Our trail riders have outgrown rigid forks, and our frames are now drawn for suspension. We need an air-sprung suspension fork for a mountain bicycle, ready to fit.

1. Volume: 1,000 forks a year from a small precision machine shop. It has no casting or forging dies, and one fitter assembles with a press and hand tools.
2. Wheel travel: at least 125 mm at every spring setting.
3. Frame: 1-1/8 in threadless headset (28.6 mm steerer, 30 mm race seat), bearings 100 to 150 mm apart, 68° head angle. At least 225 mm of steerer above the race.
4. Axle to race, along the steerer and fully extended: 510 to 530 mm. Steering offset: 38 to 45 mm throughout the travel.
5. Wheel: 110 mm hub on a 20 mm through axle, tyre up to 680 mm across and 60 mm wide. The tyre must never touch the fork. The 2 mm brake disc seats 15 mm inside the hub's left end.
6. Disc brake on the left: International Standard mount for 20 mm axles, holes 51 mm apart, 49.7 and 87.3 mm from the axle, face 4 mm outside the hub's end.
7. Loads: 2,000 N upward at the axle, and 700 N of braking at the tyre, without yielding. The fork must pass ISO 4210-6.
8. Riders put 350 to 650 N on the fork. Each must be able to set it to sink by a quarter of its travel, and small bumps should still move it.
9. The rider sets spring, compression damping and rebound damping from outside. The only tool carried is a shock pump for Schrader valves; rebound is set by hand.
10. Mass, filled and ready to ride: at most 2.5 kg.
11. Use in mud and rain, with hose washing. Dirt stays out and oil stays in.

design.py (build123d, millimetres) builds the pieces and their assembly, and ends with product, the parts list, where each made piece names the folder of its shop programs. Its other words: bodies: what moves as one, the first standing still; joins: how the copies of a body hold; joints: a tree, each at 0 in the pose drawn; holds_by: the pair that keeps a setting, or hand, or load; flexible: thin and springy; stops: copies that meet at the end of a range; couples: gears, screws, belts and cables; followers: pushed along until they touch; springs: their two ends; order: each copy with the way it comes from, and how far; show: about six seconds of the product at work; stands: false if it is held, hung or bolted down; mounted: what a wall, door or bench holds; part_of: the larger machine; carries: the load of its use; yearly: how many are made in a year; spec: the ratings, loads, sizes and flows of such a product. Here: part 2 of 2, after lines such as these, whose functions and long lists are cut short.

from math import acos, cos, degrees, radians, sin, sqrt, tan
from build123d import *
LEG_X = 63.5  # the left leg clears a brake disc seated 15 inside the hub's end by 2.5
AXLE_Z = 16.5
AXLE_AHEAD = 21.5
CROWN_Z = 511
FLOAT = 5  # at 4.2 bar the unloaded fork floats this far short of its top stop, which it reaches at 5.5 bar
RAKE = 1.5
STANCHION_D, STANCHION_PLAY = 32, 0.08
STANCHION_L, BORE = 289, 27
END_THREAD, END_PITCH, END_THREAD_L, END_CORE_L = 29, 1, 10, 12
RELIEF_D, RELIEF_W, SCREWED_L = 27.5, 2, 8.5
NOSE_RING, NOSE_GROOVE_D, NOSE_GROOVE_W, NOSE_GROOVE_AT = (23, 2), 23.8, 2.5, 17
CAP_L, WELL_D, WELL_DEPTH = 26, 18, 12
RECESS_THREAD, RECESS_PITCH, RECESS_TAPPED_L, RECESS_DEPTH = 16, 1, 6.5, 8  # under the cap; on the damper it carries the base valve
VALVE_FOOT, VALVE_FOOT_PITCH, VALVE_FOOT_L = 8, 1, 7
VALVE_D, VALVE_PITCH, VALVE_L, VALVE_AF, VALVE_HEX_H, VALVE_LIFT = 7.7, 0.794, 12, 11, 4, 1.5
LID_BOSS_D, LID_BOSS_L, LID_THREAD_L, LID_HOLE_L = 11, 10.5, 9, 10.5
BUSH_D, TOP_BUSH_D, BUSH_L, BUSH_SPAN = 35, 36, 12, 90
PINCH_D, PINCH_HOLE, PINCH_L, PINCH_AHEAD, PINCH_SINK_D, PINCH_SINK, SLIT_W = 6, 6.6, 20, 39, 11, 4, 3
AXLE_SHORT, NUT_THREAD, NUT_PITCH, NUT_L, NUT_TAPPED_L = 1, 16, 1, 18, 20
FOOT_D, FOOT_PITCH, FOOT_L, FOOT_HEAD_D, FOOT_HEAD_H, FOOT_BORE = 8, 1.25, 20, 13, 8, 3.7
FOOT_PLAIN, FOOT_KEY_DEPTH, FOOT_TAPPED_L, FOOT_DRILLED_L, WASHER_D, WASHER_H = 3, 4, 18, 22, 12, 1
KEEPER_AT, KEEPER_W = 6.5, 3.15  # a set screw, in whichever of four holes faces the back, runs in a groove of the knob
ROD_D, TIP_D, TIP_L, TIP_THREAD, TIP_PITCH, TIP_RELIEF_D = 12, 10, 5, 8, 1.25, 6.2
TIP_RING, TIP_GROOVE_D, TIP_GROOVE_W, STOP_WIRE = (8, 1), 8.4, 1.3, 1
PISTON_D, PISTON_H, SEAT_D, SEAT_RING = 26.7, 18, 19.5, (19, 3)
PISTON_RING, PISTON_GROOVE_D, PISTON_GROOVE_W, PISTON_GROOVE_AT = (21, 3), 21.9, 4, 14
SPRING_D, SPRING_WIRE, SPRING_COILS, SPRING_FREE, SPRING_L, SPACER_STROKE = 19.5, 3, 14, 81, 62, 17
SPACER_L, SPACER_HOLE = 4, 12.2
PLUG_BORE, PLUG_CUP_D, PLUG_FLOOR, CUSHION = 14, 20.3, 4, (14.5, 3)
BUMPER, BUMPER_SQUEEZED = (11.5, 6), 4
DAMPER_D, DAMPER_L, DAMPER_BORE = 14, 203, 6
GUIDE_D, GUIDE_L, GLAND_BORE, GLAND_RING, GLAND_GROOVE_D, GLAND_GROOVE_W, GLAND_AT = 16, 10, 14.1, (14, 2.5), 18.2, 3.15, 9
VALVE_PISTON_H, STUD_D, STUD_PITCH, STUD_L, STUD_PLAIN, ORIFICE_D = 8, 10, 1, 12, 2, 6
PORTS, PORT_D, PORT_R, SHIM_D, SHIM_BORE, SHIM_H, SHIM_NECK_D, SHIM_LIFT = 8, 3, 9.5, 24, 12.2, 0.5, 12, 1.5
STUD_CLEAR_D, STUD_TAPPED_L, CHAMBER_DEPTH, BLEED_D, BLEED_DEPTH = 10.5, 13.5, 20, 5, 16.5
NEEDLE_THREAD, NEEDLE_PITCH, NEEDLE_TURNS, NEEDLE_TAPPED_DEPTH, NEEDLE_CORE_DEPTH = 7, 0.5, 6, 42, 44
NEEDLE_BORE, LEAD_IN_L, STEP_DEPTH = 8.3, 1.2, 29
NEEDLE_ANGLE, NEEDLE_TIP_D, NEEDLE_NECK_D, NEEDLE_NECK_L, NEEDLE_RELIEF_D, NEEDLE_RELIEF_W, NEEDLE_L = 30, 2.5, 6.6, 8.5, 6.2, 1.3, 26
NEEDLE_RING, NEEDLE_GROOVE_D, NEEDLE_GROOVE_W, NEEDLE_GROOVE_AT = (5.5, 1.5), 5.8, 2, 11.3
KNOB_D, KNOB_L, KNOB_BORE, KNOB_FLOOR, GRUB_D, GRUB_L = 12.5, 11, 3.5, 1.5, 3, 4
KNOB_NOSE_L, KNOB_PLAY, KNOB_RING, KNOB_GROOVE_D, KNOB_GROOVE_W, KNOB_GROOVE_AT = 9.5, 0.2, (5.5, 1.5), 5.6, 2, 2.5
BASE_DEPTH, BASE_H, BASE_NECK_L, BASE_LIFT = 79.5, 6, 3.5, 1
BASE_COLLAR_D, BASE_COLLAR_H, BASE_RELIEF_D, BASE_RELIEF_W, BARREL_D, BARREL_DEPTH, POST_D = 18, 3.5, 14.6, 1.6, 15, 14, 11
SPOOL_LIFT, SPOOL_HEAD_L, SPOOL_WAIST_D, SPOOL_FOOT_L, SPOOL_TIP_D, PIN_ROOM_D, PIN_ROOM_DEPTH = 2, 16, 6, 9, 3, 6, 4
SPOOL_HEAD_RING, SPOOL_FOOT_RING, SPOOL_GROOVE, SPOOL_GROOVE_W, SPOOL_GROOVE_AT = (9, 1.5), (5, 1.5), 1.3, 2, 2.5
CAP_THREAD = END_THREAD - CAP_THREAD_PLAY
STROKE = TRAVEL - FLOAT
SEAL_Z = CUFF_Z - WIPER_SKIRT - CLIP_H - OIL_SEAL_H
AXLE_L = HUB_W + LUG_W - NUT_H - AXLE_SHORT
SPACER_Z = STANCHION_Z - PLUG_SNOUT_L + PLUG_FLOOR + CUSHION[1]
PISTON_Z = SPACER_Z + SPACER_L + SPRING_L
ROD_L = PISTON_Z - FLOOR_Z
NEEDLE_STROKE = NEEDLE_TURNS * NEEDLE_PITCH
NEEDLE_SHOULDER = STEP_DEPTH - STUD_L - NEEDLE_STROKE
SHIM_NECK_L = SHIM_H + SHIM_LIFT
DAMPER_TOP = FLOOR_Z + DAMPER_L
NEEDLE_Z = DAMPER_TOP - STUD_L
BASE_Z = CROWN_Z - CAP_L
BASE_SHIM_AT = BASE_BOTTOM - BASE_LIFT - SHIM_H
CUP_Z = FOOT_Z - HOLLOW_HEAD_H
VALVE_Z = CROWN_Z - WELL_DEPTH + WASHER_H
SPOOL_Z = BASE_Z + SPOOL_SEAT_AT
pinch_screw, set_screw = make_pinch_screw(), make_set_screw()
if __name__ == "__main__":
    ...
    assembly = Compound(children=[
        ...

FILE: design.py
        Location((-LEG_X, (KNOB_GROOVE_D + KNOB_PLAY) / 2 + GRUB_L, CUP_Z + KEEPER_AT), (-90, 0, 0)) * set_screw,  # Set screw-2
    ])


def made(folder, material, finish, *threads, **more):
    return {"folder": folder, "material": material, "finish": finish, **({"threads": list(threads)} if threads else {}), **more}


def thread(male, d, pitch, z0, z1):
    return {"male": male, "d": d, "pitch": pitch, "from": [0, 0, z0], "to": [0, 0, z1]}


def o_ring(size):
    return {"bought": "ORING {}x{}".format(*size), "material": "rubber NBR", "finish": "black rubber"}

def lined_bush(*size, grams):
    return {"bought": "wrapped composite bush {} x {} x {}".format(*size), "material": "mild steel strip with sintered bronze and PTFE lining", "finish": "tin-plated steel", "grams": grams}


def pair(name, first=1):
    return [f"{name}-{first}", f"{name}-{first + 1}"]


def put(copies, way, travel):
    return {"put": [copies] if isinstance(copies, str) else copies, "from": way, "travel": travel}


def cap_steps(n):
    return [put(f"Air cap-{n}", UP, 0), put(f"Cap O-ring-{n}", DOWN, 20), put(f"Sealing ring-{n}", UP, 30), put([f"Air valve-{n}", f"Valve pin-{n}"], UP, 40)]


UP, DOWN = [0, 0, 1], [0, 0, -1]
STEERING = [0, -sin(radians(RAKE)), cos(radians(RAKE))]
HEAD_ANGLE, TYRE_R = 68, 340  # of the bicycle
PLUMB = [0, -cos(radians(HEAD_ANGLE)), sin(radians(HEAD_ANGLE))]
AL6061, AL7075 = "aluminium 6061-T6", "aluminium 7075-T6"
SILVER = "aluminium"
END_MALE = thread(True, END_THREAD, END_PITCH, -RELIEF_W, -SCREWED_L)
FOOT_FEMALE = thread(False, FOOT_D, FOOT_PITCH, 0, FOOT_TAPPED_L)
AIR_VALVE = "Schrader tank valve 8V1 to M8 x 1 with sprung high-pressure core, 140 bar"
FULL_OPEN = -NEEDLE_TURNS * 360

product = {
    "name": "Air-sprung suspension bicycle fork",
    "yearly": 1000,
    "pieces": {
        "Crown": made("crown", AL7075, SILVER),
        "Steerer": made("steerer", AL7075, SILVER),
        "Stanchion": made("stanchion", AL7075, SILVER, thread(False, END_THREAD, END_PITCH, 0, END_THREAD_L), thread(False, END_THREAD, END_PITCH, STANCHION_L, STANCHION_L - END_THREAD_L)),
        "Air cap": made("air_cap", AL6061, SILVER, {**END_MALE, "d": CAP_THREAD}, thread(False, VALVE_FOOT, VALVE_FOOT_PITCH, -WELL_DEPTH, RECESS_DEPTH - CAP_L),
                        thread(False, RECESS_THREAD, RECESS_PITCH, -CAP_L, RECESS_TAPPED_L - CAP_L)),
        "Valve cap": made("valve_cap", AL6061, SILVER, thread(False, VALVE_D, VALVE_PITCH, -LID_BOSS_L, LID_THREAD_L - LID_BOSS_L)),
        "Arch": made("arch", AL6061, SILVER),
        "Lower tube": made("lower_tube", AL7075, SILVER),
        "Left dropout": made("left_dropout", AL7075, SILVER),
        "Right dropout": made("right_dropout", AL7075, SILVER),
        "Wiper": made("wiper", "rubber NBR", "black rubber"),
        "Axle": made("axle", AL7075, SILVER, thread(False, NUT_THREAD, NUT_PITCH, AXLE_L, AXLE_L - NUT_TAPPED_L)),
        "Axle nut": made("axle_nut", AL7075, SILVER, thread(True, NUT_THREAD, NUT_PITCH, -RELIEF_W, -NUT_L)),
        "Spring rod": made("spring_rod", AL7075, SILVER, FOOT_FEMALE, thread(True, TIP_THREAD, TIP_PITCH, ROD_L + TIP_L + RELIEF_W, ROD_L + PISTON_H)),
        "Air piston": made("air_piston", AL7075, SILVER, thread(False, TIP_THREAD, TIP_PITCH, TIP_L + 1, PISTON_H)),
        "Piston band": made("piston_band", "PTFE", "white plastic", flexible=True),
        "Negative spring": made("negative_spring", "spring steel", "blackened steel"),
        "Spacer": made("spacer", "acetal (POM)", "white plastic"),
        "Plug": made("plug", AL6061, SILVER, END_MALE),
        "Seal head": made("seal_head", AL6061, SILVER, END_MALE),

        "Damper rod": made("damper_rod", AL7075, SILVER, FOOT_FEMALE, thread(False, STUD_D, STUD_PITCH, DAMPER_L - STUD_PLAIN, DAMPER_L - STUD_TAPPED_L),
                           thread(False, NEEDLE_THREAD, NEEDLE_PITCH, DAMPER_L - STEP_DEPTH, DAMPER_L - NEEDLE_TAPPED_DEPTH)),
        "Damper piston": made("damper_piston", AL6061, SILVER, thread(True, STUD_D, STUD_PITCH, -SHIM_NECK_L - STUD_PLAIN, -SHIM_NECK_L - STUD_L)),
        "Base valve": made("base_valve", AL6061, SILVER, thread(True, RECESS_THREAD, RECESS_PITCH, BASE_RELIEF_W, RECESS_TAPPED_L)),
        "Spool": made("spool", AL7075, SILVER),
        "Needle": made("needle", "brass C360", "brass", thread(True, NEEDLE_THREAD, NEEDLE_PITCH, -NEEDLE_SHOULDER - NEEDLE_RELIEF_W, -NEEDLE_L)),
        "Stem": made("stem", "stainless steel 303", "stainless steel"),
        "Knob": made("knob", AL6061, SILVER),
        "Hollow screw": made("hollow_screw", "alloy steel 42CrMo4", "zinc steel", thread(True, FOOT_D, FOOT_PITCH, -FOOT_PLAIN, -FOOT_L)),
        "Foot screw": {"bought": f"ISO4762 M{FOOT_D}x{FOOT_L}", "finish": "stainless steel"},
        "Pinch screw": {"bought": f"ISO7380 M{PINCH_D}x{PINCH_L}", "finish": "stainless steel"},
        "Set screw": {"bought": f"ISO4026 M{GRUB_D}x{GRUB_L}", "finish": "stainless steel"},
        "Sealing ring": {"bought": "flat sealing ring DIN 7603 8 x 12 x 1, aluminium, for M8", "material": "aluminium, soft", "finish": SILVER, "grams": 0.2},
        "Guide bush": lined_bush(STANCHION_D, BUSH_D, BUSH_L, grams=14.5),
        "Top bush": lined_bush(STANCHION_D, TOP_BUSH_D, BUSH_L, grams=19.5),
        "Rod bush": lined_bush(DAMPER_D, GUIDE_D, GUIDE_L, grams=3.6),
        "Oil seal": {"bought": "fork oil seal 32 x 37 x 4, nbr", "material": "rubber NBR", "finish": "black rubber", "grams": 2},
        "Retaining ring": {"bought": "bore snap ring SB 37 x 1.2, groove 38 x 1.3", "material": "spring steel", "finish": "steel, oiled", "grams": 2, "flexible": True},
        "Stop ring": {"bought": "round wire snap ring DIN 7993 A12, on a shaft 12, wire 1", "material": "spring steel", "finish": "steel, oiled", "grams": 0.2, "flexible": True},
        "Star nut": {"bought": "star nut M6 for a 1-1/8 in steerer", "material": "spring steel", "finish": "zinc steel", "grams": 10},
        "Valve shim": {"bought": f"damper valve shim {SHIM_BORE} x {SHIM_D} x {SHIM_H}", "material": "spring steel", "finish": "steel, oiled", "grams": 1.3},
        "Air valve": {"bought": AIR_VALVE, "material": "brass", "finish": "nickel", "grams": 7,
                      "threads": [thread(True, VALVE_FOOT, VALVE_FOOT_PITCH, 0, -VALVE_FOOT_L), thread(True, VALVE_D, VALVE_PITCH, VALVE_HEX_H, VALVE_L)]},
        "Valve pin": {"bought": AIR_VALVE, "material": "brass", "finish": "nickel", "grams": 0.5},
        "Cap O-ring": o_ring(NOSE_RING),
        "Piston O-ring": o_ring(PISTON_RING),
        "Rod O-ring": o_ring(TIP_RING),
        "Gland O-ring": o_ring(GLAND_RING),
        "Needle O-ring": o_ring(NEEDLE_RING),
        "Spool head O-ring": o_ring(SPOOL_HEAD_RING),
        "Spool foot O-ring": o_ring(SPOOL_FOOT_RING),
        "Knob O-ring": o_ring(KNOB_RING),
        "Top-out ring": o_ring(SEAT_RING),
        "Cushion ring": o_ring(CUSHION),
        "Bottom-out ring": o_ring(BUMPER),
    },
    "bodies": {
        "upper": ["Crown-1"],
        "lower legs": ["Arch-1", *pair("Lower tube"), "Left dropout-1", "Right dropout-1", *pair("Guide bush"), *pair("Top bush"), *pair("Oil seal"), *pair("Retaining ring"),
                       *pair("Wiper"), "Axle-1", "Axle nut-1", *pair("Pinch screw"), *pair("Sealing ring", 3), "Foot screw-1", "Hollow screw-1", *pair("Piston band"),
                       "Spring rod-1", "Stop ring-1", "Rod O-ring-1", "Air piston-1", "Piston O-ring-1", "Top-out ring-1", "Negative spring-1", "Bottom-out ring-1",
                       "Damper rod-1", "Damper piston-1", "Set screw-2"],
        "piston shim": ["Valve shim-1"],
        "base shim": ["Valve shim-2"],
        "spool": ["Spool-1", "Spool head O-ring-1", "Spool foot O-ring-1"],
        "spacer": ["Spacer-1"],
        "needle": ["Needle-1", "Needle O-ring-1"],
        "adjuster": ["Knob-1", "Knob O-ring-1", "Stem-1", "Set screw-1"],
        "spring valve pin": ["Valve pin-1"],
        "damper valve pin": ["Valve pin-2"],
    },
    # Threadlocker holds both pistons, the base valve, the plug, the seal head and the set screws
    "joins": [
        # These seven press fits each end at a shoulder, and are also bonded with retaining compound
        *[[piece, "Crown-1", "press"] for piece in ("Steerer-1", *pair("Stanchion"))],
        *[[tube, "Arch-1", "press"] for tube in pair("Lower tube")],
        ["Lower tube-1", "Left dropout-1", "press"],
        ["Lower tube-2", "Right dropout-1", "press"],
        *[[f"{bush}-{n}", f"Lower tube-{n}", "press"] for bush in ("Guide bush", "Top bush") for n in (1, 2)],  # sized to their bore after pressing
        *[[f"{piece}-{n}", f"Lower tube-{n}", how] for piece, how in (("Oil seal", "press"), ("Retaining ring", "snap"), ("Wiper", "snap")) for n in (1, 2)],
        ["Left dropout-1", "Axle-1", "clamp"],
        ["Right dropout-1", "Axle-1", "clamp"],
        ["Star nut-1", "Steerer-1", "press"],
        ["Rod bush-1", "Seal head-1", "press"],
        ["Stop ring-1", "Spring rod-1", "snap"],
        ["Stop ring-2", "Base valve-1", "snap"],
        # These rubber rings hold by their own stretch or squeeze
        ["Piston O-ring-1", "Air piston-1", "press"],
        ["Top-out ring-1", "Air piston-1", "press"],
        ["Cushion ring-1", "Plug-1", "press"],
        ["Bottom-out ring-1", "Spring rod-1", "press"],
    ],
    "joints": [
        # The load that holds the legs out against the negative coil is the air in the left stanchion
        {"name": "travel", "type": "slide", "on": "upper", "moves": "lower legs", "at": [LEG_X, 0, SEAL_Z], "axis": UP, "range": [-FLOAT, STROKE], "holds_by": "load"},
        {"name": "spacer", "type": "slide", "on": "lower legs", "moves": "spacer", "at": [LEG_X, 0, SPACER_Z], "axis": DOWN, "range": [-FLOAT, SPACER_STROKE]},
        {"name": "rebound", "type": "hinge", "on": "lower legs", "moves": "adjuster", "at": [-LEG_X, 0, CUP_Z], "axis": UP, "range": [FULL_OPEN, 0],
         "holds_by": ["Knob O-ring-1", "Hollow screw-1"]},
        # The needle turns with the stem, and its thread in the damper rod moves it along
        {"name": "needle", "type": "slide", "on": "adjuster", "moves": "needle", "at": [-LEG_X, 0, NEEDLE_Z], "axis": UP, "range": [-NEEDLE_STROKE, 0]},
        # The oil shuts the piston's shim on rebound; on compression it shuts the base valve's shim and lifts the spool against the air
        {"name": "piston check", "type": "slide", "on": "lower legs", "moves": "piston shim", "at": [-LEG_X, 0, DAMPER_TOP], "axis": UP, "range": [0, SHIM_LIFT], "holds_by": "load"},
        {"name": "base check", "type": "slide", "on": "upper", "moves": "base shim", "at": [-LEG_X, 0, BASE_Z + BASE_SHIM_AT], "axis": UP, "range": [0, BASE_LIFT], "holds_by": "load"},
        {"name": "compression", "type": "slide", "on": "upper", "moves": "spool", "at": [-LEG_X, 0, SPOOL_Z], "axis": UP, "range": [0, SPOOL_LIFT], "holds_by": "load"},
        # The pump opens each valve, and the core's own spring shuts it
        *[{"name": f"{leg} valve", "type": "slide", "on": "upper", "moves": f"{leg} valve pin", "at": [x, 0, VALVE_Z], "axis": DOWN, "range": [0, VALVE_LIFT], "holds_by": "load"}
          for leg, x in (("spring", LEG_X), ("damper", -LEG_X))],
    ],
    "stops": [
        {"joint": "travel", "at": STROKE, "between": ["Plug-1", "Bottom-out ring-1"]},  # the ring is squeezed by a third here
        {"joint": "travel", "at": -FLOAT, "between": ["Plug-1", "Top-out ring-1"]},
        {"joint": "compression", "at": 0, "between": ["Spool-1", "Base valve-1"]},
        {"joint": "compression", "at": SPOOL_LIFT, "between": ["Spool-1", "Air cap-2"]},
        {"joint": "needle", "at": 0, "between": ["Needle-1", "Damper piston-1"]},
        {"joint": "needle", "at": -NEEDLE_STROKE, "between": ["Needle-1", "Damper rod-1"]},
    ],
    "couples": [{"follows": "needle", "drive": "rebound", "ratio": NEEDLE_PITCH / 360, "between": ["Needle-1", "Damper rod-1"]}],
    "followers": [{"joint": "spacer", "between": ["Spacer-1", "Cushion ring-1"], "toward": 1}],
    "springs": [{"copy": "Negative spring-1", "from": ["spacer", [LEG_X, 0, SPACER_Z + SPACER_L]], "to": ["lower legs", [LEG_X, 0, PISTON_Z]]}],
    "order": [
        put("Arch-1", UP, 0),
        put(pair("Lower tube"), UP, 360),
        put(["Left dropout-1", "Right dropout-1"], DOWN, 60),  # pressed on together, in line on a mandrel through both axle bores
        put(pair("Guide bush"), UP, 220),
        put(pair("Top bush"), UP, 120),
        put(pair("Oil seal"), UP, 100),
        put(pair("Retaining ring"), UP, 100),
        put(pair("Wiper"), UP, 100),
        {"group": "upper assembly", "steps": [
            put("Crown-1", UP, 0),
            put("Steerer-1", [-v for v in STEERING], 320),
            put("Star nut-1", STEERING, 40),
            put(pair("Stanchion"), DOWN, 50),
            {"group": "spring shaft", "steps": [
                put("Spring rod-1", UP, 0),
                put("Stop ring-1", UP, 140),
                put("Spacer-1", UP, 110),
                put("Negative spring-1", UP, 110),
                put("Rod O-ring-1", UP, 30),
                {"group": "piston", "steps": [put("Air piston-1", UP, 0), put("Top-out ring-1", DOWN, 10), put("Piston band-1", UP, 20), put("Piston O-ring-1", UP, 20)]},
                put("@piston", UP, 30)]},
            put("@spring shaft", DOWN, 80),
            {"group": "plug", "steps": [put("Plug-1", UP, 0), put("Cushion ring-1", UP, 80)]},
            put("@plug", DOWN, 220),
            put("Bottom-out ring-1", DOWN, 20),
            {"group": "damper shaft", "steps": [
                put("Damper rod-1", UP, 0),
                {"group": "needle", "steps": [put("Needle-1", UP, 0), put("Needle O-ring-1", UP, 20)]},
                put("@needle", UP, 60),
                put("Valve shim-1", UP, 10),
                {"group": "valve piston", "steps": [put("Damper piston-1", UP, 0), put("Piston band-2", UP, 20)]},
                put("@valve piston", UP, 20)]},
            put("@damper shaft", DOWN, 90),
            {"group": "seal head", "steps": [put("Seal head-1", UP, 0), put("Gland O-ring-1", UP, 40), put("Rod bush-1", UP, 35), put("Cap O-ring-3", UP, 20)]},
            put("@seal head", DOWN, 210),
            # Oil goes in before the caps: 10 cc on the air piston; in the damper 95 cc, which covers the base valve's outlets at full extension
            {"group": "spring cap", "steps": cap_steps(1)},
            put("@spring cap", UP, 40),
            {"group": "damper cap", "steps": [
                *cap_steps(2),
                {"group": "base valve", "steps": [
                    put("Base valve-1", UP, 0), put("Cap O-ring-4", DOWN, 15), put("Valve shim-2", DOWN, 10), put("Stop ring-2", DOWN, 10),
                    {"group": "spool", "steps": [put("Spool-1", UP, 0), put("Spool head O-ring-1", UP, 20), put("Spool foot O-ring-1", DOWN, 15)]},
                    put("@spool", UP, 95)]},
                put("@base valve", DOWN, 15)]},
            put("@damper cap", UP, 130)]},
        # Bushes, oil seals and wipers are packed with fork grease, and each lower leg takes 5 cc of bath oil
        put("@upper assembly", UP, 380),
        put(pair("Sealing ring", 3), DOWN, 50),
        put(["Foot screw-1", "Hollow screw-1"], DOWN, 70),
        {"group": "adjuster", "steps": [put("Stem-1", UP, 0), put("Knob-1", DOWN, 35), put("Set screw-1", [0, 1, 0], 10), put("Knob O-ring-1", UP, 220)]},
        put("@adjuster", DOWN, 230),
        put("Set screw-2", [0, 1, 0], 10),
        put(pair("Valve cap"), UP, 20),
        put("Axle-1", [-1, 0, 0], 170),
        put("Axle nut-1", [1, 0, 0], 20),
        put(pair("Pinch screw"), UP, 30),
    ],
    "show": [
        {"move": {"rebound": FULL_OPEN / 2}, "seconds": 1.5},
        {"move": {"base check": BASE_LIFT, "compression": SPOOL_LIFT}, "seconds": 0.1},
        {"move": {"travel": STROKE - 5}, "seconds": 1.2},
        {"move": {"base check": 0, "compression": 0, "piston check": SHIM_LIFT}, "seconds": 0.1},
        {"move": {"travel": 0}, "seconds": 1.2},
        {"move": {"rebound": -540}, "seconds": 0.8},
        {"move": {"base check": BASE_LIFT, "compression": SPOOL_LIFT, "piston check": 0}, "seconds": 0.1},
        {"move": {"travel": 110}, "seconds": 0.6},
        {"move": {"base check": 0, "compression": 0, "piston check": SHIM_LIFT}, "seconds": 0.1},
        {"move": {"travel": 0}, "seconds": 1.8},
    ],
    "carries": [{"on": ["Axle-1"], "newtons": 2000, "way": PLUMB}],
    "spec": {
        "grams": 2100,
        # Pressures that cover a full stroke from 10.3 bar, and hard braking at the tyre
        "loads": [{"in": "Stanchion-1", "bar": 76}, {"in": "Stanchion-2", "bar": 105},
                  {"on": "Left dropout-1", "newtons": 700, "way": [0, 1, 0], "at": [0, -AXLE_AHEAD, AXLE_Z - TYRE_R]}],
        "flows": [
            *[{"of": "air", "bar": bar, "in": [x + 2, 1, VALVE_Z + VALVE_L - 1], "out": [x + 10, 0, CROWN_Z - 2 * CAP_L], "open": {f"{leg} valve": VALVE_LIFT}, "shut": {f"{leg} valve": 0}}
              for leg, x, bar in (("spring", LEG_X, 10.3), ("damper", -LEG_X, 3.1))],
            {"of": "oil", "bar": 105, "in": [10 - LEG_X, 0, DAMPER_TOP - SHIM_NECK_L], "out": [-LEG_X, 0, DAMPER_TOP + 2 * VALVE_PISTON_H],
             "open": {"rebound": FULL_OPEN, "piston check": SHIM_LIFT}, "shut": {"rebound": 0, "piston check": SHIM_LIFT}},
            {"of": "oil", "bar": 60, "in": [-LEG_X, 0, SPOOL_Z - 3 * BASE_H], "out": [10 - LEG_X, 0, SPOOL_Z + BASE_H],
             "open": {"compression": SPOOL_LIFT, "base check": BASE_LIFT}, "shut": {"compression": 0, "base check": BASE_LIFT}},
        ],
    },
    "stands": False,
    "mounted": ["Steerer-1"],
    "part_of": "mountain bicycle",
}
